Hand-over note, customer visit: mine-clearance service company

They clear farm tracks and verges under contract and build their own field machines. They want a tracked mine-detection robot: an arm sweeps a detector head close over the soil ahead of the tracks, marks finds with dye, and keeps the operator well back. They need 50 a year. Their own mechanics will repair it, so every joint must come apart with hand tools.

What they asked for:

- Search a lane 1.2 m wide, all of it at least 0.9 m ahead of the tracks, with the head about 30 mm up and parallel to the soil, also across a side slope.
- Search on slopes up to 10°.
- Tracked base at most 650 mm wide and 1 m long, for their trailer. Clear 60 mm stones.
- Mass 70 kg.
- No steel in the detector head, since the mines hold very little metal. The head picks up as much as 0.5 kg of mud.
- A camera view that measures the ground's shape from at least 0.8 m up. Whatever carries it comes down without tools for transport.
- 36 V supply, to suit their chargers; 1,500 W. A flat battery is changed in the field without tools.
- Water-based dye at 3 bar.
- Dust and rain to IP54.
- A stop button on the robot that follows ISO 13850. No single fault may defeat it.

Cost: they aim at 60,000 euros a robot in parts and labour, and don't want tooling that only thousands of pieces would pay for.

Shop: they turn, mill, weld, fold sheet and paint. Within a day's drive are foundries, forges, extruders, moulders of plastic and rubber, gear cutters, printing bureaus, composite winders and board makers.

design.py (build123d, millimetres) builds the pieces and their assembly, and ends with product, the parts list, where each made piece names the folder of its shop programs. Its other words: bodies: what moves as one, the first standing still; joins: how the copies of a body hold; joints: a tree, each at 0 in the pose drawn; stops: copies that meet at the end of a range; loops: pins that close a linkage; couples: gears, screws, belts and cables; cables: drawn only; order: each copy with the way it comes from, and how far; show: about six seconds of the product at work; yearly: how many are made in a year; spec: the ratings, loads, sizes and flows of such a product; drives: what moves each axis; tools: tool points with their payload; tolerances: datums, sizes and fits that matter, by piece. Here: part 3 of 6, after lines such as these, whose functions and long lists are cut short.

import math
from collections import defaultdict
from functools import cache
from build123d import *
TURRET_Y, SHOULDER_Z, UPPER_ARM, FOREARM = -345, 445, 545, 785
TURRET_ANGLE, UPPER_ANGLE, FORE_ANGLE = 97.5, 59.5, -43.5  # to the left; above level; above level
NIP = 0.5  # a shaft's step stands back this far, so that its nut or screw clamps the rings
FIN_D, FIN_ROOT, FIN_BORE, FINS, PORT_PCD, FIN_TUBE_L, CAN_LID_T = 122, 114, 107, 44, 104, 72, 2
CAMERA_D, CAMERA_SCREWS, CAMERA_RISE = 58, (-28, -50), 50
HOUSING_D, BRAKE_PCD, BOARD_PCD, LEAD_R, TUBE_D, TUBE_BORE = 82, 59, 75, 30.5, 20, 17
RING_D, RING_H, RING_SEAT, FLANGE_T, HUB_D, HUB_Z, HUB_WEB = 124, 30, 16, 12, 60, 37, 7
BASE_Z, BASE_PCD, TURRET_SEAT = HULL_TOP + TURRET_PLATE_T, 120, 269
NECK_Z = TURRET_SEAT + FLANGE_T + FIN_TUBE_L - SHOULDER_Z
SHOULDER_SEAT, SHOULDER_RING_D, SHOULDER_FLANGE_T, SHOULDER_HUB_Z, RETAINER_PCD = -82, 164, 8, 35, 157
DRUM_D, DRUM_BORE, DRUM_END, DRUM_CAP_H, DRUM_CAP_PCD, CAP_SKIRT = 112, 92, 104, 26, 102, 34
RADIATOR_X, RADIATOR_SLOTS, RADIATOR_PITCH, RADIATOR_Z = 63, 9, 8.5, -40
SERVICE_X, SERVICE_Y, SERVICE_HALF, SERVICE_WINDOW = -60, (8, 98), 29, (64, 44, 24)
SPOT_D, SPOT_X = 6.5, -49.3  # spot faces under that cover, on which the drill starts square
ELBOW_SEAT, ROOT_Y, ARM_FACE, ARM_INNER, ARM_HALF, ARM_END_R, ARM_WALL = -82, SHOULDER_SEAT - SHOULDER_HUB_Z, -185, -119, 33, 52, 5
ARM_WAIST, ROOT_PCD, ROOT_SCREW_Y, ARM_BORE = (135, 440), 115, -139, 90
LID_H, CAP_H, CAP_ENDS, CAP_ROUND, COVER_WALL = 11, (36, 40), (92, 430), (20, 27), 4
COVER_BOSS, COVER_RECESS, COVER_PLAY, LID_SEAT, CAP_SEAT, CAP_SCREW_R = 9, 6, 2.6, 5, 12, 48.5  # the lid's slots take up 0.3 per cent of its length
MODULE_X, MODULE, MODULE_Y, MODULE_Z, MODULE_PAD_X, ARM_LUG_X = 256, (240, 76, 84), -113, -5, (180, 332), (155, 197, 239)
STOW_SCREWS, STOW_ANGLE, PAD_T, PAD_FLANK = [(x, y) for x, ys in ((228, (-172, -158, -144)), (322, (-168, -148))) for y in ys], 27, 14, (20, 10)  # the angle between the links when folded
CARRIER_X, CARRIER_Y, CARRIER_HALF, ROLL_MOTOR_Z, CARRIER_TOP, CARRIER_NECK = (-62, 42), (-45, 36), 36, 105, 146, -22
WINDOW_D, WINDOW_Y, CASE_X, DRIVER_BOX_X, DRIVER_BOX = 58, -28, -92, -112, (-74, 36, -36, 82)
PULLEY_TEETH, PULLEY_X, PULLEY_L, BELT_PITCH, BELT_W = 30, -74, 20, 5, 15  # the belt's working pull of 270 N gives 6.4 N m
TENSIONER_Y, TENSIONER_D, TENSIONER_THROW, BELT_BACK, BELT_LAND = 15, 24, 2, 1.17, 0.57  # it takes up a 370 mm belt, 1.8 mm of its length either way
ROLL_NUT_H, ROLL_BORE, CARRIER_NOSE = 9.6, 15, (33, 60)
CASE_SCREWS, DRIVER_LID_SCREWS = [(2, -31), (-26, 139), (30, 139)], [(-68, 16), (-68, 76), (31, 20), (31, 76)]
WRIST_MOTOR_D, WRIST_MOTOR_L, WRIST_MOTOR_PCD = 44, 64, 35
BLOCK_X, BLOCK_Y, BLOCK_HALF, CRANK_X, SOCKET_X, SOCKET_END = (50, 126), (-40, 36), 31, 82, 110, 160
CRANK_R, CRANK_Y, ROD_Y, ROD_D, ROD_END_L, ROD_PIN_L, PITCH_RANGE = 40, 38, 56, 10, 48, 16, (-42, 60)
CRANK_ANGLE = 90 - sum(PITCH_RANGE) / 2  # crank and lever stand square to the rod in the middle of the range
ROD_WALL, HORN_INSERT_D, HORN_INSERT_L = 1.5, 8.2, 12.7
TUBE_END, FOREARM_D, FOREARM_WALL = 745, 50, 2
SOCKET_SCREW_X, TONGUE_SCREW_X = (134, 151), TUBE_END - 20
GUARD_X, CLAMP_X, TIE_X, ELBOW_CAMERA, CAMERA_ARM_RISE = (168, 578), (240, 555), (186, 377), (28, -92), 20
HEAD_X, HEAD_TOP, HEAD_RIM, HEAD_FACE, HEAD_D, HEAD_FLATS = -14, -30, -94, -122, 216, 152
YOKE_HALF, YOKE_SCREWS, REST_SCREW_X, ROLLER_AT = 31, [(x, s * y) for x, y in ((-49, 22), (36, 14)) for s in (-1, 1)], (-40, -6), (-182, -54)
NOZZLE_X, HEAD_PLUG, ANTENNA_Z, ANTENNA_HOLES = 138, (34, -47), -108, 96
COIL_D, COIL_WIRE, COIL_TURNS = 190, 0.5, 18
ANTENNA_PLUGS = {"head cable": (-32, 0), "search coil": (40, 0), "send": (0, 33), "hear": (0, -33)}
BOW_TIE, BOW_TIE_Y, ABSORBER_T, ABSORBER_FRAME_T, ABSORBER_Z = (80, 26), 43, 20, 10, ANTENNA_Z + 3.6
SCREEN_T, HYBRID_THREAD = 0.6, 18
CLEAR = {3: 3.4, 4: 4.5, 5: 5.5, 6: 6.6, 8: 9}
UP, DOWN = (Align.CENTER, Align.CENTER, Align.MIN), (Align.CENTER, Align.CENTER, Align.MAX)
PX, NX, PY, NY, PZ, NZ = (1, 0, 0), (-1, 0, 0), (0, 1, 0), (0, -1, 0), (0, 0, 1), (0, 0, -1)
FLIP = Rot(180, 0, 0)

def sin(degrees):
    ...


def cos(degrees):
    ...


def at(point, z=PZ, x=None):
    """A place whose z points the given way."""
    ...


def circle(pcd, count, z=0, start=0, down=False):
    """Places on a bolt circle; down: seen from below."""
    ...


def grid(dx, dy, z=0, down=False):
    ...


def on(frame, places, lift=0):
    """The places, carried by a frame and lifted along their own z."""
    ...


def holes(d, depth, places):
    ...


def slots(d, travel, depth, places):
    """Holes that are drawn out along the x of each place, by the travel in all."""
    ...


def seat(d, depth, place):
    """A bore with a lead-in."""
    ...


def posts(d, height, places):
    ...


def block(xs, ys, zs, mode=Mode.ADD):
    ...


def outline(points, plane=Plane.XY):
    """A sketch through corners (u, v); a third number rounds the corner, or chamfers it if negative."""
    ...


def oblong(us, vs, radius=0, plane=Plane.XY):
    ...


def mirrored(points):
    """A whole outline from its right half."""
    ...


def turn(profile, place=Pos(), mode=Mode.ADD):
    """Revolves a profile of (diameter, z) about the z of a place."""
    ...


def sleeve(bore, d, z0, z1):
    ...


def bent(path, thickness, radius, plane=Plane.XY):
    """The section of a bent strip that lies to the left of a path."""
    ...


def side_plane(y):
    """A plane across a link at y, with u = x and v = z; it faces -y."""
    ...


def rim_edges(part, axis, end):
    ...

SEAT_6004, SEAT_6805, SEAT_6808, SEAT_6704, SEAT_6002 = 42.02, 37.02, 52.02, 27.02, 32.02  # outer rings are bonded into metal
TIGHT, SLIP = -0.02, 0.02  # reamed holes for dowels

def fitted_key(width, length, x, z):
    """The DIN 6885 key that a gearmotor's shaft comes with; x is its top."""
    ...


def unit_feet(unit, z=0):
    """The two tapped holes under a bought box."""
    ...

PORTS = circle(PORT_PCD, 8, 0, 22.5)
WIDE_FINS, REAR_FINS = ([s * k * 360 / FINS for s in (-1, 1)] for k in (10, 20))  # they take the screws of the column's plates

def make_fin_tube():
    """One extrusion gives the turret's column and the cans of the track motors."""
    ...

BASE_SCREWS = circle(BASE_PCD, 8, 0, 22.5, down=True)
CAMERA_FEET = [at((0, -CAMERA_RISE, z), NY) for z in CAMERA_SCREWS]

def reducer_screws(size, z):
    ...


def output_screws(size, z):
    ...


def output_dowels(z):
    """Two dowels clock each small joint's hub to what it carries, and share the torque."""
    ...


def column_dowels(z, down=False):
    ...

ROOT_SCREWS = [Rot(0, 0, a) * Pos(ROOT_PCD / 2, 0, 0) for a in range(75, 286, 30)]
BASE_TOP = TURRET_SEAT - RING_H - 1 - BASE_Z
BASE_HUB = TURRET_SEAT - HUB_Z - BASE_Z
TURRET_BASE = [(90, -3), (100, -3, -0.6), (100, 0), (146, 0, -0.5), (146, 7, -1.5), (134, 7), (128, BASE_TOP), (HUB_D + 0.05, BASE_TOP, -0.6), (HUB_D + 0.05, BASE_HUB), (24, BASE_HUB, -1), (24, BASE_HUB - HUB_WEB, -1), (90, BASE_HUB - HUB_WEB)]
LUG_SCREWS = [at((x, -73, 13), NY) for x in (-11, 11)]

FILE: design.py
def make_turret_base():
    with BuildPart() as base:
        turn(TURRET_BASE)
        holes(6, 14, BASE_SCREWS)
        holes(CLEAR[4], HUB_WEB, output_screws(20, BASE_HUB))
        holes(4 + SLIP, HUB_WEB, output_dowels(BASE_HUB))
        holes(4, 14, on(Pos(), LUG_SCREWS, -6))
    return base.part

def make_base_lug():
    with BuildPart() as lug:
        extrude(outline(mirrored([(19, 7), (19, 20, 3), (12, 32, 4)]), side_plane(-62)), 11)
        turn([(0, 7), (134, 7), (128, BASE_TOP), (128, 32), (0, 32)], mode=Mode.SUBTRACT)
        extrude(oblong((-7, 7), (20, 27), 3, side_plane(-62)), 11, mode=Mode.SUBTRACT)
        holes(CLEAR[4], 10, LUG_SCREWS)
    return lug.part


COLUMN_SCREWS = [Rot(0, 0, angle) * at((FIN_D / 2, 0, z), PX) for angle in WIDE_FINS for z in (12, 44)]
REAR_PLATE_Z = (29, FIN_TUBE_L - 1)
REAR_PLATE_SCREWS = [Rot(0, 0, angle) * at((FIN_D / 2, 0, REAR_PLATE_Z[1] - 8), PX) for angle in REAR_FINS]


def make_turret_column():
    with BuildPart() as column:
        add(make_fin_tube())
        holes(3, (FIN_D - FIN_BORE) / 2 + 0.5, COLUMN_SCREWS)
        holes(3, 6.5, REAR_PLATE_SCREWS)
        holes(3 + TIGHT, 7, column_dowels(0, down=True) + column_dowels(FIN_TUBE_L))
    return column.part


def make_column_plate():
    with BuildPart() as plate:
        turn(sleeve(FIN_D + 0.2, FIN_D + 5, 0, 56))
        split(bisect_by=Plane.YZ.offset(1))
        holes(CLEAR[3], 4, on(Pos(), COLUMN_SCREWS, 3))
        holes(7, 2, on(Pos(), COLUMN_SCREWS, 4))
    return plate.part


def make_column_rear_plate():
    with BuildPart() as plate:
        turn(sleeve(FIN_D + 0.2, FIN_D + 6, *REAR_PLATE_Z))
        extrude(outline([(0, 0), (-FIN_D, FIN_D), (-FIN_D, -FIN_D)]), FIN_TUBE_L, mode=Mode.INTERSECT)  # a quarter of the round
        holes(CLEAR[3], 4, on(Pos(), REAR_PLATE_SCREWS, 3.5))
        holes(7, 2, on(Pos(), REAR_PLATE_SCREWS, 4.5))
    return plate.part


ALONG_Y = at((0, 0, 0), PY, PX)
SHOULDER_DRIVE = at((0, SHOULDER_SEAT, 0), NY, PX)
BELL_Y = SHOULDER_SEAT + SHOULDER_FLANGE_T
DRUM_CAP_SCREWS = on(ALONG_Y, circle(DRUM_CAP_PCD, 4, DRUM_END, 45))
RADIATOR_Y = [(k - (RADIATOR_SLOTS - 1) / 2) * RADIATOR_PITCH + 8 for k in range(RADIATOR_SLOTS)]
SERVICE_SCREWS = [at((SERVICE_X, y, s * (SERVICE_HALF - 6)), NX) for y in (SERVICE_Y[0] + 8, sum(SERVICE_Y) / 2, SERVICE_Y[1] - 8) for s in (-1, 1)]


def shoulder_skin(stock=0):
    """The casting's outside, with stock on the faces that are machined."""
    with BuildPart() as skin:
        loft([oblong((-half, half), (-half, half), corner, Plane.XY.offset(z)) for z, half, corner in ((NECK_Z + 16, 59, 58), (-4, 53, 36))])
        turn([(0, NECK_Z - stock), (FIN_D + 2, NECK_Z - stock), (FIN_D + 2, NECK_Z + 17, 3), (0, NECK_Z + 17)])
        turn([(0, BELL_Y - stock), (160, BELL_Y - stock), (160, BELL_Y + 8, 3), (138, BELL_Y + 22, 8), (134, BELL_Y + 38, 8), (DRUM_D, BELL_Y + 52, 10), (DRUM_D, DRUM_END + stock), (0, DRUM_END + stock)], ALONG_Y)
        extrude(oblong((RADIATOR_Y[0] - 12, RADIATOR_Y[-1] + 12), (RADIATOR_Z - 28, RADIATOR_Z + 28), 8, Plane.YZ.offset(25)), RADIATOR_X - 25, taper=4)
    return skin.part


def shoulder_room(stock=0, reach=0):
    """Its core, which stands out of the three mouths by reach."""
    with BuildPart() as room:
        turn([(0, BELL_Y - reach), (121.1 - 2 * stock, BELL_Y - reach), (121.1 - 2 * stock, BELL_Y + 33 - stock), (106, BELL_Y + 33 - stock), (106, BELL_Y + 42), (100, BELL_Y + 54), (100, DRUM_END - 24),
              (DRUM_BORE, DRUM_END - 16), (DRUM_BORE, DRUM_END + reach), (0, DRUM_END + reach)], ALONG_Y)
        turn([(0, NECK_Z - reach), (90, NECK_Z - reach), (90, NECK_Z + 17), (84, NECK_Z + 34), (84, -10), (0, -10)])
        block((-22, 22), (BELL_Y + 24, 0), (-66, -10))  # no feather edge where the two bores meet
    return room.part


def make_shoulder_housing():
    with BuildPart() as housing:
        add(shoulder_skin())
        add(shoulder_room(), mode=Mode.SUBTRACT)
        with BuildSketch(Plane.YZ.offset(RADIATOR_X)):
            with Locations(*[(y, RADIATOR_Z) for y in RADIATOR_Y]):
                SlotOverall(40, 5.2, rotation=90)
        extrude(amount=-7, mode=Mode.SUBTRACT)
        with BuildSketch(Plane.YZ.offset(SERVICE_X)):  # a finger reaches the board's plugs through it
            with Locations((SERVICE_WINDOW[0], 0)):
                SlotOverall(*SERVICE_WINDOW[1:])
        extrude(amount=20, mode=Mode.SUBTRACT)
        holes(SPOT_D, SPOT_X - SERVICE_X, SERVICE_SCREWS)
        holes(3, 24, SERVICE_SCREWS)
        holes(5, 14, on(Pos(0, 0, NECK_Z) * FLIP, PORTS) + on(SHOULDER_DRIVE, reducer_screws(32, -SHOULDER_FLANGE_T)))
        holes(4, 12, DRUM_CAP_SCREWS)
        holes(3 + SLIP, 7, column_dowels(NECK_Z, down=True))
    return housing.part


def make_service_cover():
    """It lies on the back of the shoulder's drum."""
    with BuildPart() as cover:
        extrude(oblong(SERVICE_Y, (-SERVICE_HALF, SERVICE_HALF), 4, Plane.YZ.offset(SERVICE_X)), 14)
        chamfer(rim_edges(cover, Axis.X, 0), 1.5)
        add(shoulder_skin(), mode=Mode.SUBTRACT)
        holes(CLEAR[3], 14, SERVICE_SCREWS)
    return cover.part


def make_shoulder_cap():
    with BuildPart() as cap:
        turn([(0, DRUM_CAP_H), (DRUM_D - 14, DRUM_CAP_H, 3), (DRUM_D + 2, DRUM_CAP_H - 9, 4), (DRUM_D + 2, 0), (DRUM_BORE - 2, 0), (DRUM_BORE - 2, DRUM_CAP_H - 4, 4), (0, DRUM_CAP_H - 4)])
        turn([(DRUM_D, 0), (DRUM_D + 1.4, 0), (DRUM_D + 1.4, -CAP_SKIRT), (DRUM_D + 5.4, -CAP_SKIRT, -1), (DRUM_D + 5.4, 2, -1), (DRUM_D, 2)])  # its skirt overlaps the drum, but for the service cover
        block((-DRUM_D, -30), (-SERVICE_HALF - 2, SERVICE_HALF + 2), (-CAP_SKIRT, 0), Mode.SUBTRACT)
        holes(5, 0.8, [Rot(0, 0, a) * at((DRUM_D / 2 + 2.7, 0, -12), PX) for a in (-48, -7, 7, 48)])
        holes(CLEAR[4], DRUM_CAP_H, circle(DRUM_CAP_PCD, 4, DRUM_CAP_H, 45))
        holes(8, DRUM_CAP_H - 12, circle(DRUM_CAP_PCD, 4, DRUM_CAP_H, 45))
    return cap.part


# ================================================================ Upper arm

ELBOW_DRIVE = at((UPPER_ARM, ELBOW_SEAT, 0), PY, PX)
ELBOW_FACE = ELBOW_SEAT - FLANGE_T
ROOT = at((0, ROOT_SCREW_Y, 0), NY, PX)
COVER_BOSSES = [(x, s * z) for x, z in ((150, 27), (290, 27), (415, 27), (455, 29)) for s in (-1, 1)]
NOTCH_SCREWS = [at((x, ARM_FACE, 0), NY) * Rot(0, 0, a) * Pos(CAP_SCREW_R, 0) for x, angles in ((0, (100, 180, 260)), (UPPER_ARM, (-80, 0, 80))) for a in angles]
COVER_SCREWS = [at((x, ARM_FACE, z), NY) for x, z in COVER_BOSSES] + NOTCH_SCREWS
LID_SCREWS, DOME_SCREWS = COVER_SCREWS[:6], COVER_SCREWS[6:]
MODULE_SCREWS = [at((x, ARM_INNER - ARM_WALL - 3, z), NY) for x in MODULE_PAD_X for z in (-10, 10)]
STOW_FEET = [at((x, y, -ARM_HALF), NZ) for x, y in STOW_SCREWS]
ROOT_SOCKET, DYE_FITTING = at((CAP_ENDS[0], ARM_FACE - 21, 0), PX), at((CAP_ENDS[1], ARM_FACE - 21, -8), NX)


def tangent(radius, x, z):
    """Where a line from (x, z) touches the circle round the origin, on its upper side."""
    angle = math.atan2(z, x) + math.acos(radius / math.hypot(x, z))
    return radius * math.cos(angle), radius * math.sin(angle)


def arm_outline(radius, half, y):
    (ax, az), (bx, bz) = tangent(radius, ARM_WAIST[0], half), tangent(radius, UPPER_ARM - ARM_WAIST[1], half)
    edge = [(ax, az), (ARM_WAIST[0], half, 120), (ARM_WAIST[1], half, 120), (UPPER_ARM - bx, bz)]
    with BuildSketch(mode=Mode.PRIVATE) as sketch:
        add(outline(edge + [(p[0], -p[1], *p[2:]) for p in reversed(edge)]))
        with Locations((0, 0), (UPPER_ARM, 0)):
            Circle(radius)
    return Location(side_plane(y)) * sketch.sketch


def dome(inset, x, end, half, height, rounding):
    """A rounded cap over the joint at x that narrows to a flat end."""
    radius, way = ARM_END_R + 0.5 - inset, math.copysign(1, end - x)
    length = abs(end - x) - inset
    tx, tz = tangent(radius, length, half - inset)
    with BuildSketch(mode=Mode.PRIVATE) as sketch:
        add(outline([(way * tx, tz), (way * length, half - inset), (way * length, inset - half), (way * tx, -tz)]))
        Circle(radius)
    cap = extrude(Location(side_plane(ARM_FACE)) * Pos(x, 0) * sketch.sketch, height - inset, mode=Mode.PRIVATE)
    return cap.fillet(rounding - inset, [e for e in rim_edges(cap, Axis.Y, 0) if abs(e.center().X - x) < length - 1])


def beam_section(inset, stock=0):
    """Across the beam: a crowned inner side between two long chamfers."""
    y = ARM_INNER - inset
    edge = [(ARM_FACE - stock, 70), (y - 52, 70), (y - 1, 21 - inset / 2, 8)]
    return outline(edge + [(y, 0)] + [(p[0], -p[1], *p[2:]) for p in reversed(edge)], Plane.YZ.offset(-80))


def arm_skin(stock=0):
    with BuildPart() as skin:
        extrude(arm_outline(ARM_END_R - 3, ARM_HALF, ARM_INNER + 1), ARM_INNER + 1 - ARM_FACE + stock)
        extrude(beam_section(0, stock), UPPER_ARM + 160, mode=Mode.INTERSECT)
        turn([(0, ROOT_Y + stock), (137, ROOT_Y + stock), (137, ROOT_Y - 7, 3), (2 * ARM_END_R, -158, 15), (2 * ARM_END_R, ARM_FACE - stock), (0, ARM_FACE - stock)], ALONG_Y)
        turn([(0, ELBOW_FACE + stock), (RING_D + 2, ELBOW_FACE + stock), (RING_D + 2, -122, 8), (2 * ARM_END_R, -138, 8), (2 * ARM_END_R, ARM_FACE - stock), (0, ARM_FACE - stock)], Pos(UPPER_ARM, 0) * ALONG_Y)
        for x in MODULE_PAD_X:
            extrude(oblong((x - 14, x + 14), (-19, 19), 12, side_plane(ARM_INNER - 4)), ARM_INNER - 4 - MODULE_Y - stock)
        with Locations(*[(x, ARM_INNER - 8, ARM_HALF - 13) for x in ARM_LUG_X]):  # lugs on the top edge, beside the detector module
            Cone(8, 6.5, 24, align=UP)
    return skin.part


def arm_room(stock=0, reach=0):
    with BuildPart() as room:
        extrude(arm_outline(ARM_END_R - 3 - ARM_WALL - 2, ARM_HALF - ARM_WALL, ARM_INNER), ARM_INNER - ARM_FACE + reach)
        extrude(beam_section(ARM_WALL, reach), UPPER_ARM + 160, mode=Mode.INTERSECT)
        holes(13, 80 + reach, [at((x, ARM_FACE - reach, z), NY) for x, z in COVER_BOSSES])
        for x in MODULE_PAD_X:
            extrude(oblong((x - 9, x + 9), (-19, 19), 8, side_plane(ARM_INNER)), ARM_WALL + 3, mode=Mode.SUBTRACT)
        turn([(0, ROOT_Y + reach), (ARM_BORE - 6, ROOT_Y + reach), (ARM_BORE - 6, ROOT_Y - 10), (ARM_BORE - 2, ROOT_Y - 14), (ARM_BORE - 2, ARM_FACE - reach), (0, ARM_FACE - reach)], ALONG_Y)
        turn([(0, ELBOW_FACE + reach), (HOUSING_D + 0.05 - 2 * stock, ELBOW_FACE + reach), (HOUSING_D + 0.05 - 2 * stock, ELBOW_FACE - 17 + stock), (ARM_BORE, ELBOW_FACE - 21), (ARM_BORE, ARM_FACE - reach), (0, ARM_FACE - reach)], Pos(UPPER_ARM, 0) * ALONG_Y)
    return room.part


def make_upper_arm():
    with BuildPart() as arm:
        add(arm_skin())
        add(arm_room(), mode=Mode.SUBTRACT)
        holes(ARM_BORE + 0.05, 5, [at((0, ROOT_Y, 0), PY)])
        holes(CLEAR[5], ROOT_Y - ROOT_SCREW_Y, on(ROOT, ROOT_SCREWS))
        holes(9.5, 40, on(ROOT, ROOT_SCREWS, 40))
        holes(5, 16, on(ELBOW_DRIVE, PORTS, -FLANGE_T))
        holes(3, 11, COVER_SCREWS)
        holes(CLEAR[5], 20, MODULE_SCREWS)
        holes(4, ARM_WALL + 1, STOW_FEET)
    return arm.part


@cache
def whole_cover():
    caps, top = list(zip((0, UPPER_ARM), CAP_ENDS, (40, 38), CAP_H, CAP_ROUND)), max(CAP_H)
    with BuildPart() as room:
        extrude(arm_outline(ARM_END_R - 8, ARM_HALF - ARM_WALL, ARM_FACE), LID_H - COVER_WALL)
        add([dome(COVER_WALL, *cap) for cap in caps])
        slots(COVER_BOSS, COVER_PLAY, top, on(Pos(), LID_SCREWS, top))
        holes(COVER_BOSS, top, on(Pos(), DOME_SCREWS, top))
    with BuildPart() as cover:
        lid = extrude(arm_outline(ARM_END_R - 3, ARM_HALF, ARM_FACE), LID_H, mode=Mode.PRIVATE)
        add([lid.fillet(8, rim_edges(lid, Axis.Y, 0)), *[dome(0, *cap) for cap in caps]])
        add(room.part, mode=Mode.SUBTRACT)
        slots(CLEAR[3], COVER_PLAY, top, on(Pos(), LID_SCREWS, top))  # the three screws at the root locate the cover
        slots(COVER_RECESS, COVER_PLAY, top, on(Pos(), LID_SCREWS, top + LID_SEAT))
        holes(CLEAR[3], top, on(Pos(), DOME_SCREWS, top))
        holes(COVER_RECESS, top, on(Pos(), DOME_SCREWS[:2], top + CAP_SEAT))
        slots(COVER_RECESS, COVER_RECESS, top, [place * Pos(COVER_RECESS / 2, 0, top + CAP_SEAT) for place in NOTCH_SCREWS])  # these recesses open outward and leave no skin
        holes(12.4, COVER_WALL, [ROOT_SOCKET, DYE_FITTING])
    return cover.part


def make_arm_cover():
    with BuildPart() as cover:
        add(whole_cover())
        split(bisect_by=Plane.YZ.offset(CAP_ENDS[1] - 0.2), keep=Keep.BOTTOM)
    return cover.part


def make_elbow_cap():
    with BuildPart() as cap:
        add(whole_cover())
        split(bisect_by=Plane.YZ.offset(CAP_ENDS[1]))
    return cap.part


MODULE_LID_Y = MODULE_Y + MODULE[2]
# In both sides, 3 wide and 1 deep: the seam of the end cover, a line along the lid, and three short grips.
MODULE_GROOVES = [((172, MODULE_Y + 7), (172, MODULE_LID_Y - 4)), ((196, MODULE_LID_Y - 12), (340, MODULE_LID_Y - 12)), *[((x, MODULE_Y + 7), (x, MODULE_Y + 25)) for x in (184, 194, 204)]]
MODULE_LID_SCREWS = [at((MODULE_X + x, MODULE_LID_Y, z), PY) for x in (-113, 113) for z in (-31, 31)]
MODULE_SOCKETS, MODULE_AT = [at((MODULE_X + s * MODULE[0] / 2, -68, 0), (s, 0, 0), NZ) for s in (-1, 1)], Pos(0, 0, MODULE_Z)
FERRITE = at((MODULE_X - MODULE[0] / 2 - 18, -140, MODULE_Z - 88), PY)  # it keeps the drives' noise out of the detector
PROCESSOR, PROCESSOR_FRAME = (0, 0, 114, 46, 40), at((MODULE_X, MODULE_LID_Y, 0), NY, PX)


def make_module_housing():
    x0, x1, half = MODULE_X - MODULE[0] / 2, MODULE_X + MODULE[0] / 2, MODULE[1] / 2
    with BuildPart() as housing:
        extrude(oblong((x0, x1), (-half, half), 8, side_plane(MODULE_LID_Y)), MODULE[2])
        chamfer(rim_edges(housing, Axis.Y, 0), 4)
        extrude(outline([(x0 + 4, -18, 11), (x0 + 26, 3 - half, 11), (x1 - 26, 3 - half, 11), (x1 - 4, -18, 11), (x1 - 4, 18, 11), (x1 - 26, half - 3, 11), (x0 + 26, half - 3, 11), (x0 + 4, 18, 11)], side_plane(MODULE_LID_Y)), MODULE[2] - 8, mode=Mode.SUBTRACT)
        holes(5, 8, on(MODULE_AT.inverse(), MODULE_SCREWS, ARM_INNER - ARM_WALL - 3 - MODULE_Y))
        holes(4, 12, MODULE_LID_SCREWS)
        holes(12.2, 4, MODULE_SOCKETS[:1])
        holes(HYBRID_THREAD + 0.5, 4, MODULE_SOCKETS[1:])
        extrude(oblong((MODULE_PAD_X[0] + 10, MODULE_PAD_X[1] - 10), (-30, 30), 11, side_plane(MODULE_Y + 8)), 5, mode=Mode.SUBTRACT)  # the floor is thick only at its screws
        with BuildSketch(Plane.XY.offset(half - 1), Plane.XY.offset(-half)):
            for start, end in MODULE_GROOVES:
                SlotCenterPoint(((start[0] + end[0]) / 2, (start[1] + end[1]) / 2), end, 3)
        extrude(amount=1, mode=Mode.SUBTRACT)
    return housing.part


def make_module_lid():
    with BuildPart() as lid:
        extrude(oblong((MODULE_X - MODULE[0] / 2, MODULE_X + MODULE[0] / 2), (-MODULE[1] / 2, MODULE[1] / 2), 8, side_plane(MODULE_LID_Y)), -4)
        for k in range(-7, 8):
            block((MODULE_X + 14 * k - 1.5, MODULE_X + 14 * k + 1.5), (MODULE_LID_Y + 4, MODULE_LID_Y + 16), (-MODULE[1] / 2, MODULE[1] / 2))
        holes(CLEAR[4], 4, on(Pos(), MODULE_LID_SCREWS + on(PROCESSOR_FRAME, unit_feet(PROCESSOR)), 4))
    return lid.part


CLAMP_RING = (FOREARM_D + 0.2, FOREARM_D + 4.4)
PAD_STANDOFF = PAD_T + CLAMP_RING[1] / 2 * math.hypot(*PAD_FLANK) / PAD_FLANK[0]
STOW_PAD = Pos(UPPER_ARM, 0, 0) * Rot(0, 180 - STOW_ANGLE, 0) * Pos(CLAMP_X[0], 0, -PAD_STANDOFF)  # the folded forearm lies in it with its black apron
STRUT_Z = (-ARM_HALF - 12, -ARM_HALF - 24)


def make_stow_bracket():
    """Its strut reaches under the detector module to the forearm's plane."""
    (x0, _, z0), (x1, _, z1) = ((STOW_PAD * Pos(s * 21, 0, 0)).position for s in (1, -1))
    with BuildPart() as bracket:
        extrude(oblong((212, 338), (-182, -134), 7, Plane.XY.offset(-ARM_HALF)), -16)
        extrude(outline([(236, -142, 3), (338, -142, 3), (x1, 20), (x0, 20), (x0, -20, 20)], Plane.XY.offset(STRUT_Z[0])), STRUT_Z[1] - STRUT_Z[0])
        extrude(outline([(266, -118, 4), (322, -118, 4), (x1 - 13, -40, 4), (x0 + 9, -40, 4)], Plane.XY.offset(STRUT_Z[0])), STRUT_Z[1] - STRUT_Z[0], mode=Mode.SUBTRACT)
        extrude(outline([(x0, STRUT_Z[1]), (x1, STRUT_Z[1]), (x1, z1), (x0, z0)], Plane.XZ), 20, both=True)
        extrude([outline(points, Plane.XY.offset(-ARM_HALF - 16)) for points in ([(238, -176, 3), (300, -176, 3), (238, -150, 3)], [(312, -174, 3), (312, -149, 3), (254, -149, 3)])], 10, mode=Mode.SUBTRACT)
        holes(CLEAR[4], 7, on(Pos(), STOW_FEET, 7))
        holes(8, 30, on(Pos(), STOW_FEET, 37))
    return bracket.part


def make_stow_pad():
    half, rise = PAD_FLANK
    with BuildPart() as pad:
        extrude(outline([(-half, 0), (half, 0), (half, PAD_T + rise, 2), (0, PAD_T, 8), (-half, PAD_T + rise, 2)], Plane.YZ), 21, both=True)
        holes(5, 8, [Pos(0, 0, PAD_T + 2)])
    return pad.part


# ================================================================ Elbow cluster and forearm

ALONG_X = at((0, 0, 0), PX, PY)
HUB_FACE = at((0, ELBOW_SEAT + HUB_Z, 0), PY, PX)
ROLL_MOTOR = at((CARRIER_X[0] + 6, 0, ROLL_MOTOR_Z), NX, PY)
WRIST_MOTOR_SCREWS = circle(WRIST_MOTOR_PCD, 4, 0, 45)
WINDOW_SCREWS = [at((x, CARRIER_Y[1], z), PY) for x in (-27, 27) for z in (-27, 27)]
ARM_SCREWS = [at((x, 14, CARRIER_TOP), PZ) for x in (-52, -32)]
ROLL_COVER_SCREW = at((CARRIER_NECK - 4, CARRIER_Y[1], ROLL_MOTOR_Z), PY)
HARNESS, ROLL_LEAD = (-14, 26), (-10, ROLL_MOTOR_Z - 23)
TENSIONER = at((CARRIER_X[0], TENSIONER_Y, ROLL_MOTOR_Z / 2), NX, PZ)
TENSIONER_SCREW = Pos(TENSIONER_THROW, 0, 15)


def make_carrier():
    """It hangs on the elbow's hub and holds the roll bearings and the roll motor."""
    (x0, x1), (y0, y1), half = CARRIER_X, CARRIER_Y, CARRIER_HALF
    with BuildPart() as carrier:
        extrude(oblong((y0 - 3, y1), (-half, half), 6, Plane.YZ.offset(x0)), CARRIER_NOSE[0] - x0)
        posts(CARRIER_NOSE[1], x1 - CARRIER_NOSE[0], [at((CARRIER_NOSE[0], 0, 0), PX)])  # round, so that crank and rod end pass it at every pitch and roll
        extrude(outline([(-32, 0), (y1, 0), (y1, CARRIER_TOP, 6), (-32, CARRIER_TOP, 6)], Plane.YZ.offset(x0)), CARRIER_NECK - x0)
        with BuildSketch(Plane.YZ.offset(CARRIER_NECK)):  # between the ribs
            for side in (-1, 0, 1):
                with Locations((2 + 20 * side, 56)):
                    SlotOverall(32 + 5 * abs(side), 13, rotation=90 - 16 * side)
        extrude(amount=-6, mode=Mode.SUBTRACT)
        extrude(oblong((-26, 6), (36, 73), 8.5, Plane.YZ.offset(x0)), 28, mode=Mode.SUBTRACT)
        extrude(oblong((ROLL_LEAD[0] - 9, ROLL_LEAD[0] + 9), (60, ROLL_LEAD[1] + 5), 8.5, Plane.YZ.offset(x0)), 4.5, mode=Mode.SUBTRACT)  # the motor's lead passes under its pulley
        holes(5, 13, [TENSIONER * Pos(TENSIONER_THROW, 0)])
        seat(HUB_D + 0.05, 3, at((0, y0 - 3, 0), NY))
        holes(WINDOW_D, y1 - WINDOW_Y, [at((0, y1, 0), PY)])
        holes(20, 20, [at((0, WINDOW_Y, 0), PY)])
        holes(CLEAR[4], WINDOW_Y - y0, on(HUB_FACE, output_screws(20, WINDOW_Y - y0)))
        holes(4 + SLIP, 6, on(HUB_FACE * FLIP, output_dowels(0)))
        holes(31, x1 - x0, [at((x1, 0, 0), PX)])
        seat(SEAT_6805, 7, at((x0, 0, 0), NX))
        seat(SEAT_6805, 7.2, at((x1, 0, 0), PX))  # the front bearing floats
        seat(58.1, 8, at((CARRIER_NECK, 0, ROLL_MOTOR_Z), PX))
        holes(WRIST_MOTOR_D + 2, CARRIER_NECK - x0 - 6, [at((CARRIER_NECK, 0, ROLL_MOTOR_Z), PX)])
        holes(22.1, 6, [ROLL_MOTOR * Pos(0, 0, 6)])
        holes(CLEAR[3], 6, on(ROLL_MOTOR, WRIST_MOTOR_SCREWS, 6))
        holes(9, -x0, [at((x0, *HARNESS), NX)])
        holes(5.5, CARRIER_NECK - x0, [at((x0, *ROLL_LEAD), NX)])
        holes(4, 12, [at((x0, y, z), NX) for y, z in CASE_SCREWS])
        holes(3, 9, WINDOW_SCREWS + [ROLL_COVER_SCREW])
        holes(4, 10, ARM_SCREWS)
    return carrier.part


def make_window_cover():
    with BuildPart() as cover:
        extrude(oblong((-32, 32), (-32, 32), 5), 2)
        holes(CLEAR[3], 2, grid(54, 54, 2))
    return cover.part


CAMERA_SOCKET = at((DRIVER_BOX_X - 3, -50, 58), NX)
WRIST_DRIVER, WRIST_DRIVER_FRAME = (0, 0, 58, 36, 11), at((DRIVER_BOX_X, -9, 50), PX, NY)
DRIVER_OUTLINE = [(-32, DRIVER_BOX[2], 26), (DRIVER_BOX[1], DRIVER_BOX[2], 30), (DRIVER_BOX[1], DRIVER_BOX[3], 6), (DRIVER_BOX[0], DRIVER_BOX[3], 6), (DRIVER_BOX[0], 8, 6), (-32, 0, 9)]
CASE_PLUGS = [at((CARRIER_X[0] - 7.5, DRIVER_BOX[0], 45), NY), at((DRIVER_BOX_X + 9, -32, -10.5), NY)]  # an earth point and a leak-test port


def make_belt_case():
    x0, (_, y1, _, z1) = CARRIER_X[0], DRIVER_BOX
    with BuildPart() as case:
        extrude(outline([*DRIVER_OUTLINE[:2], (y1, CARRIER_TOP, 6), (-32, CARRIER_TOP, 6)], Plane.YZ.offset(x0)), CASE_X - x0)
        extrude(outline([*DRIVER_OUTLINE[:2], (y1, CARRIER_TOP, 6), (-32, CARRIER_TOP, 6), (-32, z1, 8.5), *DRIVER_OUTLINE[3:]], Plane.YZ.offset(x0 - 4)), CASE_X - x0 + 4)
        extrude(outline(DRIVER_OUTLINE, Plane.YZ.offset(CASE_X)), DRIVER_BOX_X - CASE_X)
        for y in (-14, 2, 18):  # between the ribs on its back
            extrude(oblong((y - 6, y + 6), (z1 + 8, CARRIER_TOP - 12), 5.5, Plane.YZ.offset(CASE_X)), 3, mode=Mode.SUBTRACT)
        for inset, deep in ((6, 4), (3, 13)):  # steps along its side
            extrude(oblong((-50, inset - 32), (z1 + 10, CARRIER_TOP - 13), 5.5, Plane.YZ.offset(CASE_X)), deep, mode=Mode.SUBTRACT)
        for x in (-98, -87, -76):  # between the cooling ribs
            block((x - 3.2, x + 3.2), (DRIVER_BOX[0], DRIVER_BOX[0] + 2.5), (0, z1), Mode.SUBTRACT)
        extrude(oblong((-26.5, 30), (-26.5, ROLL_MOTOR_Z + 27), 25, Plane.YZ.offset(x0)), -24, mode=Mode.SUBTRACT)
        extrude(oblong((-62, -31), (18, 77), 8.5, Plane.YZ.offset(DRIVER_BOX_X)), 39, mode=Mode.SUBTRACT)
        extrude(outline([(-24, -24, 20), (26, -24, 22), (26, 77, 6.5), (-62, 77, 6.5), (-62, 18, 6.5), (-24, 10, 8)], Plane.YZ.offset(DRIVER_BOX_X)), 18, mode=Mode.SUBTRACT)
        holes(40, 30, [at((DRIVER_BOX_X, 0, 0), NX)])
        holes(9, 30, [at((DRIVER_BOX_X, *HARNESS), NX), at((DRIVER_BOX_X, ROLL_LEAD[0], 70), NX)])
        holes(CLEAR[4], x0 - DRIVER_BOX_X, [at((DRIVER_BOX_X, y, z), NX) for y, z in CASE_SCREWS])
        holes(3, 9, [at((DRIVER_BOX_X, y, z), NX) for y, z in DRIVER_LID_SCREWS])
        holes(3, 14, CASE_PLUGS)
    return case.part


def make_driver_lid():
    with BuildPart() as lid:
        extrude(outline(DRIVER_OUTLINE, Plane.YZ.offset(DRIVER_BOX_X)), -3)
        holes(CLEAR[3], 3, [at((DRIVER_BOX_X - 3, y, z), NX) for y, z in DRIVER_LID_SCREWS])
        holes(CLEAR[4], 3, [at((DRIVER_BOX_X - 3, *CASE_SCREWS[0]), NX)] + on(WRIST_DRIVER_FRAME, unit_feet(WRIST_DRIVER), 3))
        holes(12.3, 3, [CAMERA_SOCKET])
    return lid.part


ROLL_COVER = [(54, -7.8), (58, -7.8, -0.4), (58, 0), (60, 0), (60, 66, 3), (0, 66), (0, 63), (54, 63)]
PITCH_CAP = [(41, -9), (WRIST_MOTOR_D + 1.9, -9, -0.4), (WRIST_MOTOR_D + 1.9, 0), (52, 0), (52, 8, 3), (32, 8), (32, 7), (0, 7), (0, 3), (41, 3)]


def make_roll_cover():
    with BuildPart() as cover:
        turn(ROLL_COVER)
    return cover.part


def make_pitch_cap():
    with BuildPart() as cap:
        turn(PITCH_CAP)
    return cap.part


def make_wrist_gearmotor():
    with BuildPart() as case:
        turn([(0, -WRIST_MOTOR_L), (WRIST_MOTOR_D - 4, -WRIST_MOTOR_L, -1), (WRIST_MOTOR_D - 4, -30), (WRIST_MOTOR_D, -30), (WRIST_MOTOR_D, 0, -0.5), (22, 0), (22, 3, -0.4), (10.6, 3), (10.6, -12), (0, -12)])
        holes(3, 7, WRIST_MOTOR_SCREWS)
    return case.part


def make_wrist_gearmotor_shaft():
    with BuildPart() as shaft:
        turn([(0, -11.7), (10, -11.7), (10, 22, -0.5), (0, 22)])
        fitted_key(3, 16, 6.2, 13)
    return shaft.part


PULLEY_R = PULLEY_TEETH * BELT_PITCH / math.pi / 2
PULLEY_SCREW = at((PULLEY_R - BELT_LAND, 0, 0), PX)


def make_pulley(bore):
    """Its teeth are centred on z = 0; the set screw lies under a gap."""
    tip, half = 2 * (PULLEY_R - BELT_LAND), PULLEY_L / 2
    with BuildPart() as pulley:
        turn([(bore, -half), (51, -half), (51, 1.5 - half), (tip, 1.5 - half), (tip, half - 1.5), (51, half - 1.5), (51, half), (bore, half)])
        holes(3.1, PULLEY_L - 3, circle(tip - 1.2, PULLEY_TEETH, half - 1.5))
        holes(4, (tip - bore) / 2 + 1, [PULLEY_SCREW])
        if bore == 10:
            block((0, 6.4), (-1.5, 1.5), (-half, half), Mode.SUBTRACT)  # DIN 6885 keyway
    return pulley.part


def belt_loop(offset):
    """The area within a line that lies so far outside the pitch line; the tensioner presses one run in."""
    r, back, half = PULLEY_R + offset, TENSIONER_D / 2 + BELT_BACK - offset, ROLL_MOTOR_Z / 2
    wrap = math.degrees(math.asin((r + back) / math.hypot(half, TENSIONER_Y)) - math.atan2(TENSIONER_Y, half))
    turns = [((half, 0), r, (90, 0, -90 - wrap)), ((0, -TENSIONER_Y), back, (90 - wrap, 90, 90 + wrap)), ((-half, 0), r, (wrap - 90, 180, 90))]
    arcs = [Edge.make_three_point_arc(*[Vector(x + radius * cos(a), y + radius * sin(a)) for a in angles]) for (x, y), radius, angles in turns]
    return Face(Wire(arcs + [Edge.make_line(a @ 1, b @ 0) for a, b in zip(arcs, arcs[1:] + arcs[:1])]))


def make_roll_belt():
    with BuildPart() as belt:
        extrude(belt_loop(BELT_BACK), BELT_W / 2, both=True)
        extrude(belt_loop(-BELT_LAND), BELT_W / 2, both=True, mode=Mode.SUBTRACT)
    return belt.part


def make_belt_tensioner():
    """An eccentric: a spanner turns it about its screw, which then clamps it."""
    with BuildPart() as hub:
        turn([(0, 0), (18, 0), (18, 3.2), (15, 3.2), (15, 20.8), (18, 20.8), (18, 23), (0, 23)])
        for s in (-1, 1):
            block((-9, 9), (s * 7, s * 9), (20.8, 23), Mode.SUBTRACT)
        holes(5.3, 15, [TENSIONER_SCREW])
        holes(9, 8, [TENSIONER_SCREW * Pos(0, 0, 8)])
    return hub.part


def make_tensioner_roller():
    with BuildPart() as roller:
        turn(sleeve(15.6, TENSIONER_D, 3.5, 20.5))
    return roller.part


ROLL_TUBE_L = CARRIER_X[1] - CARRIER_X[0] - 14
ROLL_TUBE = [(26, 0, -0.3), (28.6, 0, -0.2), (28.6, ROLL_TUBE_L, -0.2), (26, ROLL_TUBE_L, -0.3)]


def make_roll_bearing_spacer():
    """It lies between the inner rings, so that none of the nut's force passes through the balls."""
    with BuildPart() as tube:
        turn(ROLL_TUBE)
    return tube.part


def make_roll_nut():
    with BuildPart() as nut:
        turn([(20, 0), (32, 0, -1), (32, 6, -0.5), (27, 6), (26, ROLL_NUT_H), (20, ROLL_NUT_H)])
        with Locations(*circle(32, 4, 3)):
            Box(4, 4, 6, mode=Mode.SUBTRACT)
    return nut.part


ROLL_END = PULLEY_X - PULLEY_L / 2 - 12
ROLL_FLANGE_SCREWS = circle(44, 4, BLOCK_X[0] - 5, 45, down=True)
ROLL_SHAFT = [(ROLL_BORE, ROLL_END, -0.5), (20, ROLL_END, -1), (20, CARRIER_X[0] + NIP), (24.97, CARRIER_X[0] + NIP, -0.5), (24.97, CARRIER_X[1]), (28, CARRIER_X[1]), (28, BLOCK_X[0] - 5), (56, BLOCK_X[0] - 5, -0.5),
              (56, BLOCK_X[0], -0.5), (20, BLOCK_X[0]), (20, BLOCK_X[0] + 3, -0.5), (ROLL_BORE, BLOCK_X[0] + 3, -0.5)]


def make_roll_shaft():
    with BuildPart() as shaft:
        turn(ROLL_SHAFT)
        holes(CLEAR[4], 5, ROLL_FLANGE_SCREWS)
        block((9, 11), (-6, 6), (PULLEY_X - 3.5, PULLEY_X + 3.5), Mode.SUBTRACT)  # flat for the pulley's screw
    return shaft.part


PITCH_MOTOR, PITCH_CAP_SCREW = at((CRANK_X, BLOCK_Y[1] - 6, 0), PY, PX), at((CRANK_X, BLOCK_Y[0] + 6, -BLOCK_HALF), NZ)
SOCKET_SCREWS = [at((x, 0, s * (FOREARM_D + 7) / 2), (0, 0, s)) for x in SOCKET_SCREW_X for s in (-1, 1)]  # they pin the forearm, and the next its tongue, so that wrist and crank are parallel
TONGUE_SCREW = at((TONGUE_SCREW_X, FOREARM_D / 2, 0), PY)
FOREARM_AT = ALONG_X * Pos(0, 0, SOCKET_X)

def make_pitch_block():
    (x0, x1), (y0, y1), half = BLOCK_X, BLOCK_Y, BLOCK_HALF
    with BuildPart() as body:
        extrude(outline([(x0, -half, 3), (x1, -half), (x1, half), (x0, half, 3)], side_plane(y1)), y1 - y0)
        for end in (0, -1):
            chamfer(rim_edges(body, Axis.Y, end), 2.5)
        posts(FOREARM_D + 7, SOCKET_END - x1, [at((x1, 0, 0), PX)])
        for points in ([(56, -34), (116, -34), (56, -7)], [(120, -28), (120, -4), (66, -4)], [(120, 2), (120, 25), (70, 2)], [(56, 4), (112, 30), (56, 30)]):  # between the ribs
            extrude(outline([(*p, 3.2) for p in points], Plane.XY.offset(half)), -3, mode=Mode.SUBTRACT)
        seat(WRIST_MOTOR_D + 2, y1 - 6 - y0, at((CRANK_X, y0, 0), NY))
        holes(22.1, 6, [PITCH_MOTOR * Pos(0, 0, 6)])
        holes(CLEAR[3], 6, on(PITCH_MOTOR, WRIST_MOTOR_SCREWS, 6))
        holes(6, 3.2, on(PITCH_MOTOR, WRIST_MOTOR_SCREWS, 6))
        seat(FOREARM_D + 0.2, SOCKET_END - SOCKET_X, at((SOCKET_END, 0, 0), PX))
        seat(20.05, 4, at((x0, 0, 0), NX))
        holes(12, 14, [at((x0, 0, 0), NX)])
        holes(4, 11, on(ALONG_X, ROLL_FLANGE_SCREWS, -5))
        holes(3, 9, [PITCH_CAP_SCREW])
        holes(4, 6, SOCKET_SCREWS)
    return body.part


CRANK_T = 10


def make_crank():
    with BuildPart() as crank:
        tx, tz = tangent(14, CRANK_R, 8)
        with BuildSketch():
            add(outline([(tx, tz), (CRANK_R, 8), (CRANK_R, -8), (tx, -tz)]))
            Circle(14)
            with Locations((CRANK_R, 0)):
                Circle(8)
        extrude(amount=CRANK_T)
        Hole(5.01)
        block((0, 6.4), (-1.5, 1.5), (0, CRANK_T), Mode.SUBTRACT)  # DIN 6885 keyway
        holes(6, CRANK_T, [Pos(CRANK_R, 0, CRANK_T)])
        holes(5, 10, [at((-14, 0, 5), NX)])
    return crank.part


def make_rod_end():
    with BuildPart() as eye:
        Cylinder(10, ROD_PIN_L - 0.6)
        turn([(0, 7), (10, 7), (10, 14), (14, 20), (14, ROD_END_L, -0.6), (0, ROD_END_L)], ALONG_X)
        holes(ROD_D + 0.3, 24, [at((ROD_END_L, 0, 0), PX)])
        Hole(4.15)
    return eye.part


ROD_L = FOREARM - CRANK_X - 2 * (ROD_END_L - 24) - 1


def make_push_rod():
    """It stays straight when the gearmotor pushes at its peak against a blocked head, anywhere in the range."""
    with BuildPart() as rod:
        turn(sleeve(ROD_D - 2 * ROD_WALL, ROD_D, 0, ROD_L))
    return rod.part


def make_forearm():
    with BuildPart() as tube:
        turn(sleeve(FOREARM_D - 2 * FOREARM_WALL, FOREARM_D, 0, TUBE_END - SOCKET_X))
        holes(4.1, 8, on(FOREARM_AT.inverse(), SOCKET_SCREWS))
        holes(3, 4, [FOREARM_AT.inverse() * TONGUE_SCREW])
    return tube.part


GUARD_SCREW = at((0, 0, FOREARM_D / 2 + 8), PZ)


def make_front_clamp():
    with BuildPart() as clamp:
        turn(sleeve(*CLAMP_RING, -11, 11), ALONG_X)
        block((-11, 11), (-8, 8), (FOREARM_D / 2 + 0.5, FOREARM_D / 2 + 8))
        holes(2.4, 7, [GUARD_SCREW])
    return clamp.part


def make_guard_clamp():
    """The front clamp with an apron under the forearm."""
    with BuildPart() as clamp:
        turn(sleeve(*CLAMP_RING, -41, 41), ALONG_X)
        split(bisect_by=Plane.XY.offset(6), keep=Keep.BOTTOM)
        add(make_front_clamp())
    return clamp.part


def make_rod_guard():
    z = FOREARM_D / 2 + 8
    with BuildPart() as guard:
        extrude(bent([(-7, z), (14, z), (ROD_Y - 10, 47), (ROD_Y + 7, 47), (ROD_Y + 10, 31)], 2.5, 3, Plane.YZ.offset(GUARD_X[0])), GUARD_X[1] - GUARD_X[0])
        holes(3.3, 2.5, [Pos(x, 0, 2.5) * GUARD_SCREW for x in CLAMP_X])
    return guard.part


TIE_CABLE = (-30, 14)


def make_cable_tie():
    """It holds cable and dye tube against the forearm; its tail is left on."""
    with BuildPart() as tie:
        with BuildSketch(Plane.YZ):
            Circle(FOREARM_D / 2 + 1.5)
            with Locations(TIE_CABLE):
                Circle(10)
            with Locations((-24, 24)):
                Rectangle(9, 10)
                Rectangle(2, 46, align=(Align.CENTER, Align.MIN))
            with Locations(TIE_CABLE):
                Circle(8, mode=Mode.SUBTRACT)
            Circle(FOREARM_D / 2, mode=Mode.SUBTRACT)
        extrude(amount=3.8, both=True)
    return tie.part


ELBOW_CAMERA_FRAME = at((*ELBOW_CAMERA, CARRIER_TOP + CAMERA_ARM_RISE - CAMERA_RISE), PX, NY)


def make_camera_arm():
    """It reaches over from the carrier to the elbow's camera."""
    x, y, top = ELBOW_CAMERA[0] + sum(CAMERA_SCREWS) / 2, ELBOW_CAMERA[1], CARRIER_TOP + CAMERA_ARM_RISE
    with BuildPart() as arm:
        extrude(outline([(-60, 24, 4), (-60, -24, 20), (x - 20, y + 14, 10), (x - 20, y - 11, 4), (x + 20, y - 11, 4), (x + 20, y + 18, 10), (-24, -16, 20), (-24, 24, 4)], Plane.XY.offset(CARRIER_TOP)), CAMERA_ARM_RISE + 8)
        block((-80, 60), (-34, -120), (CARRIER_TOP, top), Mode.SUBTRACT)
        block((-80, 60), (-12, 40), (CARRIER_TOP + 8, top + 8), Mode.SUBTRACT)
        holes(CLEAR[4], 8, on(Pos(), ARM_SCREWS + on(ELBOW_CAMERA_FRAME, CAMERA_FEET), 8))
    return arm.part


# ================================================================ Head; the origin is the wrist

WRIST_PIN = at((0, -25, 0), NY)
HORN = (CRANK_R * cos(CRANK_ANGLE + FORE_ANGLE), CRANK_R * sin(CRANK_ANGLE + FORE_ANGLE))
WRIST_INSERT, HORN_INSERT = at((0, 25, 0), PY), at((HORN[0], CRANK_Y + 10, HORN[1]), PY)
HEAD_SCREWS = [Pos(x, y, HEAD_TOP) for x, y in YOKE_SCREWS]
REST_SCREWS = [at((x, s * YOKE_HALF, HEAD_TOP + 7), (0, s, 0)) for s in (-1, 1) for x in REST_SCREW_X]
NOZZLE_SCREWS, NOZZLE_TOP = [at((54, y, HEAD_TOP + 8), PX) for y in (-9, 9)], Pos(NOZZLE_X, 0, 38)


def make_wrist_tongue():
    with BuildPart() as tongue:
        x = TUBE_END - FOREARM
        turn([(36, x - 45), (45.7, x - 45, -1.5), (45.7, x), (FOREARM_D + 2, x), (FOREARM_D + 2, x + 8, 5), (0, x + 8), (0, x), (36, x)], ALONG_X)
        extrude(outline([(x + 6, -17), (17, -17, 16.9), (17, 17, 16.9), (x + 6, 17)], side_plane(14.7)), 29.4)
        holes(12.3, 30, [at((0, 15, 0), PY)])
        holes(2.4, 9, [Pos(-FOREARM, 0, 0) * TONGUE_SCREW])
    return tongue.part


def make_yoke():
    with BuildPart() as yoke:
        extrude(oblong((-56, 54), (-YOKE_HALF, YOKE_HALF), 4, Plane.XY.offset(HEAD_TOP)), 10)
        block((22, 54), (-22, 22), (HEAD_TOP, HEAD_TOP + 16))
        for y in (-15, 25):
            extrude(outline([(-24, HEAD_TOP + 5), (26, HEAD_TOP + 5), (14, 16, 13), (-14, 16, 13)], side_plane(y)), 10)
        extrude(outline([(4, HEAD_TOP + 2), (44, HEAD_TOP + 2), (HORN[0] + 11, HORN[1] + 11, 10), (HORN[0] - 11, HORN[1] + 11, 10)], side_plane(CRANK_Y + 10)), 18)  # the rod's lever
        block((4, 44), (20, CRANK_Y + 10), (HEAD_TOP, HEAD_TOP + 18))  # its foot
        for place in REST_SCREWS:
            posts(12, 12, [place * FLIP])
        holes(FOREARM_D + 4, 34, [at((-24, 0, 0), PX)])  # room for the forearm
        holes(12.3, 10, [WRIST_PIN])
        holes(19, NIP, [WRIST_PIN])  # the pin seats on its insert, and leaves the fork unbent
        holes(13, 10, [WRIST_INSERT])
        holes(HORN_INSERT_D, HORN_INSERT_L, [HORN_INSERT])
        holes(6.4, 18, [HORN_INSERT])
        holes(3.4, 10, [p * FLIP for p in HEAD_SCREWS])
        holes(3.4, 13, REST_SCREWS)
        holes(3.4, 13, NOZZLE_SCREWS)
    return yoke.part


def make_rest_arm():
    """Two of them hold the rollers behind the head."""
    x, z = ROLLER_AT
    with BuildPart() as arm:
        extrude(outline([(2, HEAD_TOP + 1, 2), (2, -15, 3), (-6, -14), (-18, -3, 4), (x + 22, -15, 6), (x - 17, z + 6, 4), (x - 8, z - 16, 3), (x + 8, z - 8, 3), (x + 22, z + 14, 14), (x + 60, HEAD_TOP + 1, 20)], side_plane(0)), 5)
        holes(4.6, 5, [at((s, 0, HEAD_TOP + 7), PY) for s in REST_SCREW_X])
        holes(8, 5, [at((s, 0, -20), PY) for s in (-62, -122)])
        holes(CLEAR[5], 5, [at((x, 0, z), PY)])
    return arm.part


ROLLER = [(0, 0), (46, 0, 7), (46, 24, 7), (0, 24)]


def make_roller():
    # It is screwed fast to its arm and does not turn
    with BuildPart() as roller:
        turn(ROLLER)
        holes(5, 16, [FLIP])
    return roller.part


def make_nozzle_arm():
    with BuildPart() as arm:
        extrude(outline([(54, HEAD_TOP + 1), (62, HEAD_TOP + 1), (NOZZLE_X - 10, -14), (NOZZLE_X - 10, -7), (54, -7)], side_plane(4)), 8)
        block((54, 58), (-15, 15), (HEAD_TOP + 1, -9))
        extrude(oblong((NOZZLE_X - 16, NOZZLE_X + 16), (-13, 13), 5, Plane.XY.offset(-14)), 52)
        turn([(0, -40), (6, -40), (14, -22), (20, -22), (20, -14), (0, -14)], Pos(NOZZLE_X, 0))
        for d, depth in ((8, 10), (4, 58), (2, 78)):  # the tube's cartridge, the passage, the jet
            holes(d, depth, [NOZZLE_TOP])
        holes(4.6, 4, on(Pos(), NOZZLE_SCREWS, 4))
    return arm.part


def make_tube_cartridge():
    with BuildPart() as cartridge:
        turn([(4, -10), (8, -10, -0.4), (8, 0), (9, 0), (9, 3, -0.4), (4, 3)])
    return cartridge.part


def head_outline(flats, z):
    half, cut = flats / 2, 28 * flats / HEAD_FLATS
    return outline(mirrored([(half - cut, -half, 14), (half, cut - half, 14), (half, half - cut, 14), (half - cut, half, 14)]), Plane((HEAD_X, 0, z)))


PLUG_AT = Pos(*HEAD_PLUG, HEAD_TOP)
ANTENNA_SCREWS = on(Pos(HEAD_X, 0, ANTENNA_Z), grid(ANTENNA_HOLES, ANTENNA_HOLES))
RIM_SCREWS = on(Pos(HEAD_X, 0, HEAD_RIM - 10), circle(200, 6, 0, 30))


def make_head_shell():
    with BuildPart() as shell:
        loft([head_outline(HEAD_FLATS + 4, HEAD_RIM), head_outline(HEAD_FLATS, HEAD_TOP)])
        fillet(rim_edges(shell, Axis.Z, -1), 6)
        turn([(0, HEAD_RIM), (54, HEAD_RIM), (50, HEAD_TOP, 4), (0, HEAD_TOP)], Pos(*HEAD_PLUG))  # the wall swells round the socket
        extrude(oblong((HEAD_X - 36, HEAD_X + 36), (-HEAD_FLATS / 2 - 5, HEAD_FLATS / 2 + 5), 3, Plane.XY.offset(HEAD_RIM)), 10)  # a plinth at each side
        turn([(0, HEAD_RIM - 10), (HEAD_D - 6.4, HEAD_RIM - 10), (HEAD_D - 6.4, HEAD_RIM - 3, 3), (182, HEAD_RIM + 2), (0, HEAD_RIM + 2)], Pos(HEAD_X, 0))
        extrude(head_outline(HEAD_FLATS - 7, HEAD_TOP - 4), -80, mode=Mode.SUBTRACT)
        turn(sleeve(0, HEAD_D - 14, HEAD_RIM - 10, HEAD_RIM - 6), Pos(HEAD_X, 0), Mode.SUBTRACT)
        posts(7, 5, RIM_SCREWS)
        holes(3.3, 7, on(Pos(), RIM_SCREWS, 7))
        holes(6.4, 6, on(Pos(), RIM_SCREWS, 13))
        holes(4.6, 4, HEAD_SCREWS)
        holes(HYBRID_THREAD + 0.5, 4, [PLUG_AT])
    return shell.part


def make_head_skid():
    """The wear face; it comes off with coil and antennas."""
    with BuildPart() as skid:
        turn([(0, HEAD_FACE), (HEAD_D - 2, HEAD_FACE, 8), (HEAD_D, HEAD_RIM - 6, 1), (HEAD_D - 6, HEAD_RIM - 6), (HEAD_D - 6, HEAD_RIM - 10), (HEAD_D - 10, HEAD_RIM - 10), (HEAD_D - 10, HEAD_FACE + 3, 4), (0, HEAD_FACE + 3)], Pos(HEAD_X, 0))
        turn(sleeve(COIL_D - 7.2, COIL_D - COIL_WIRE - 2 * SCREEN_T - 0.4, HEAD_FACE + 2, HEAD_FACE + 14), Pos(HEAD_X, 0))  # the coil's former
        posts(8, ANTENNA_Z - HEAD_FACE - 2, [p * FLIP for p in ANTENNA_SCREWS])
        posts(7.6, HEAD_RIM - 12 - HEAD_FACE, [p * FLIP for p in RIM_SCREWS])
        holes(2.4, 10, ANTENNA_SCREWS + RIM_SCREWS)
    return skid.part


def make_search_coil():
    with BuildPart() as coil:
        turn(sleeve(COIL_D - COIL_WIRE, COIL_D + COIL_WIRE, 0, (COIL_TURNS + 1) * COIL_WIRE))
    return coil.part


def make_coil_screen():
    """Resistive tape, wound round the coil, drains the ground's capacity and radio to the board; its gap keeps it from being a shorted turn."""
    high, thick = (COIL_TURNS + 1) * COIL_WIRE, COIL_WIRE + 2 * SCREEN_T
    with BuildPart() as screen:
        turn(sleeve(COIL_D - thick, COIL_D + thick, -SCREEN_T, high + SCREEN_T))
        add(make_search_coil(), mode=Mode.SUBTRACT)
        block((0, COIL_D), (-3, 3), (-2, high + 2), Mode.SUBTRACT)
    return screen.part


def make_absorber():
    """Two layers back the antennas, so that they don't see the arm; a metal cavity would blind the coil."""
    # The foam is carbon-loaded radar absorber
    with BuildPart() as layer:
        extrude(head_outline(HEAD_FLATS - 7, 0), ABSORBER_T)
        holes(22, ABSORBER_T, on(Pos(HEAD_X, 0, ABSORBER_T), [Pos(*ANTENNA_PLUGS[name]) for name in ("head cable", "search coil")]))
    return layer.part


def make_absorber_frame():
    """Of the same foam: a cell for each antenna and one for the circuit, so that two walls stand between sender and receiver."""
    plane, half = Plane((HEAD_X, 0, 0)), BOW_TIE[1] / 2 + 2
    with BuildPart() as frame:
        extrude(head_outline(HEAD_FLATS - 7, 0), ABSORBER_FRAME_T)
        cells = [oblong((-53, 53), (y - half, y + half), 5, plane) for y in (-BOW_TIE_Y, BOW_TIE_Y)] + [oblong((-45, 66), (-22, 22), 5, plane)]
        extrude(cells, ABSORBER_FRAME_T, mode=Mode.SUBTRACT)
    return frame.part


def make_antenna_board():
    with BuildPart() as board:
        extrude(oblong((-58, 58), (-58, 58), 6), 1.6)
        holes(3.2, 1.6, grid(ANTENNA_HOLES, ANTENNA_HOLES, 1.6))
    return board.part


def make_head_plug():
    """The head's socket with its plug and ribbed elbow boot."""
    with BuildPart() as plug:
        turn([(0, -9), (HYBRID_THREAD, -9), (HYBRID_THREAD, 0), (30, 0), (30, 26, 3), (24, 26), (24, 32), (28, 32, -1), (28, 52, 3), (22, 52), (22, 68, 8), (0, 68)])
        ribs = [(d, 4 + 9 * k + z) for k in range(5) for d, z in ((21 - 1.6 * k, 0), (21 - 1.6 * k, 5), (15 - k, 6), (15 - k, 8))]
        turn([(0, 0), (19, 0), *ribs, (0, 48)], Pos(0, 0, 58) * Rot(0, -48, 0))
    return plug.part


# ================================================================ Where each copy goes, in the order of assembly
# Every machine screw gets thread locker. The joints of hull, deck, boxes and covers get a non-setting sealant; hatch and battery door have gaskets

PLACES, BODIES, JOINS = defaultdict(list), defaultdict(list, hull=[]), []


def copy(piece, body, place):
    PLACES[piece].append(place)
    BODIES[body].append(name := f"{piece}-{len(PLACES[piece])}")
    return name


def point(place, *offset):
    return [round(v, 3) for v in (place * Pos(*offset)).position]


def way(place, direction=PZ):
    return [round(v, 6) for v in (place * Pos(*direction)).position - place.position]


class Bench:
    """A list of assembly steps; with a name, a group that is built aside."""

    def __init__(self, name=None):
        self.name, self.steps = name, []

    def step(self, names, direction, travel):
        self.steps.append({"put": names, **({"from": list(direction), "travel": travel} if self.steps else {})})
        return names

    def put(self, piece, body, place=Pos(), side=PZ, travel=150, join=None):
        """One copy, which comes from that side of its own place; join: how, and to which copies."""
        name = self.step([copy(piece, body, place)], way(place, side), travel)[0]
        JOINS.extend([name, other, join[0]] for other in (join or ())[1:])
        return name

    def unit(self, parts, place, side=PZ, travel=150):
        """The parts of one bought unit, each on its own body."""
        return self.step([copy(piece, body, place) for piece, body in parts], way(place, side), travel)

    def screw(self, piece, body, places, room=12):
        for direction in dict.fromkeys(tuple(way(p)) for p in places):
            self.step([copy(piece, body, p) for p in places if tuple(way(p)) == direction], direction, round(float(piece.rpartition("x")[2])) + room)

    def socket(self, piece, body, place, wall, nut="Panel nut"):
        """A socket through a thin wall, with its nut behind."""
        self.put(piece, body, place, travel=30)
        self.put(nut, body, place * Pos(0, 0, -wall) * FLIP, travel=12)

    def dowel(self, piece, body, places, tight_in):
        for place in places:
            self.put(piece, body, place, travel=40, join=("press", tight_in))

    def wrap(self, piece, body, place, how="threaded"):
        self.steps.append({"put": [name := copy(piece, body, place)], "in_place": how})
        return name

    def fit(self, group, direction, travel=200):
        self.steps.append({"group": group.name, "steps": group.steps})
        self.steps.append({"put": ["@" + group.name], **({"from": list(direction), "travel": travel} if len(self.steps) > 1 else {})})

    def bearing(self, size, place, side, shaft, housing, travel=150):
        """shaft, housing: the body that each ring sits on, then the copy and the join, unless a nut clamps the ring."""
        rings = self.unit([(f"Bearing {size} inner ring", shaft[0]), (f"Bearing {size} outer ring", housing[0])], place, side, travel)
        JOINS.extend([ring, *seat[1:]] for ring, seat in zip(rings, (shaft, housing)) if seat[1:])


TURRET = Pos(0, TURRET_Y, SHOULDER_Z) * Rot(0, 0, TURRET_ANGLE - 90)
UPPER = TURRET * Rot(0, -UPPER_ANGLE, 0)
FORE = UPPER * Pos(UPPER_ARM, 0, 0) * Rot(0, UPPER_ANGLE - FORE_ANGLE, 0)
HEAD = FORE * Pos(FOREARM, 0, 0) * Rot(0, FORE_ANGLE, 0)
TURRET_DRIVE = TURRET * Pos(0, 0, TURRET_SEAT - SHOULDER_Z) * FLIP
SIDES = (("left", 1, 1), ("right", -1, 2))
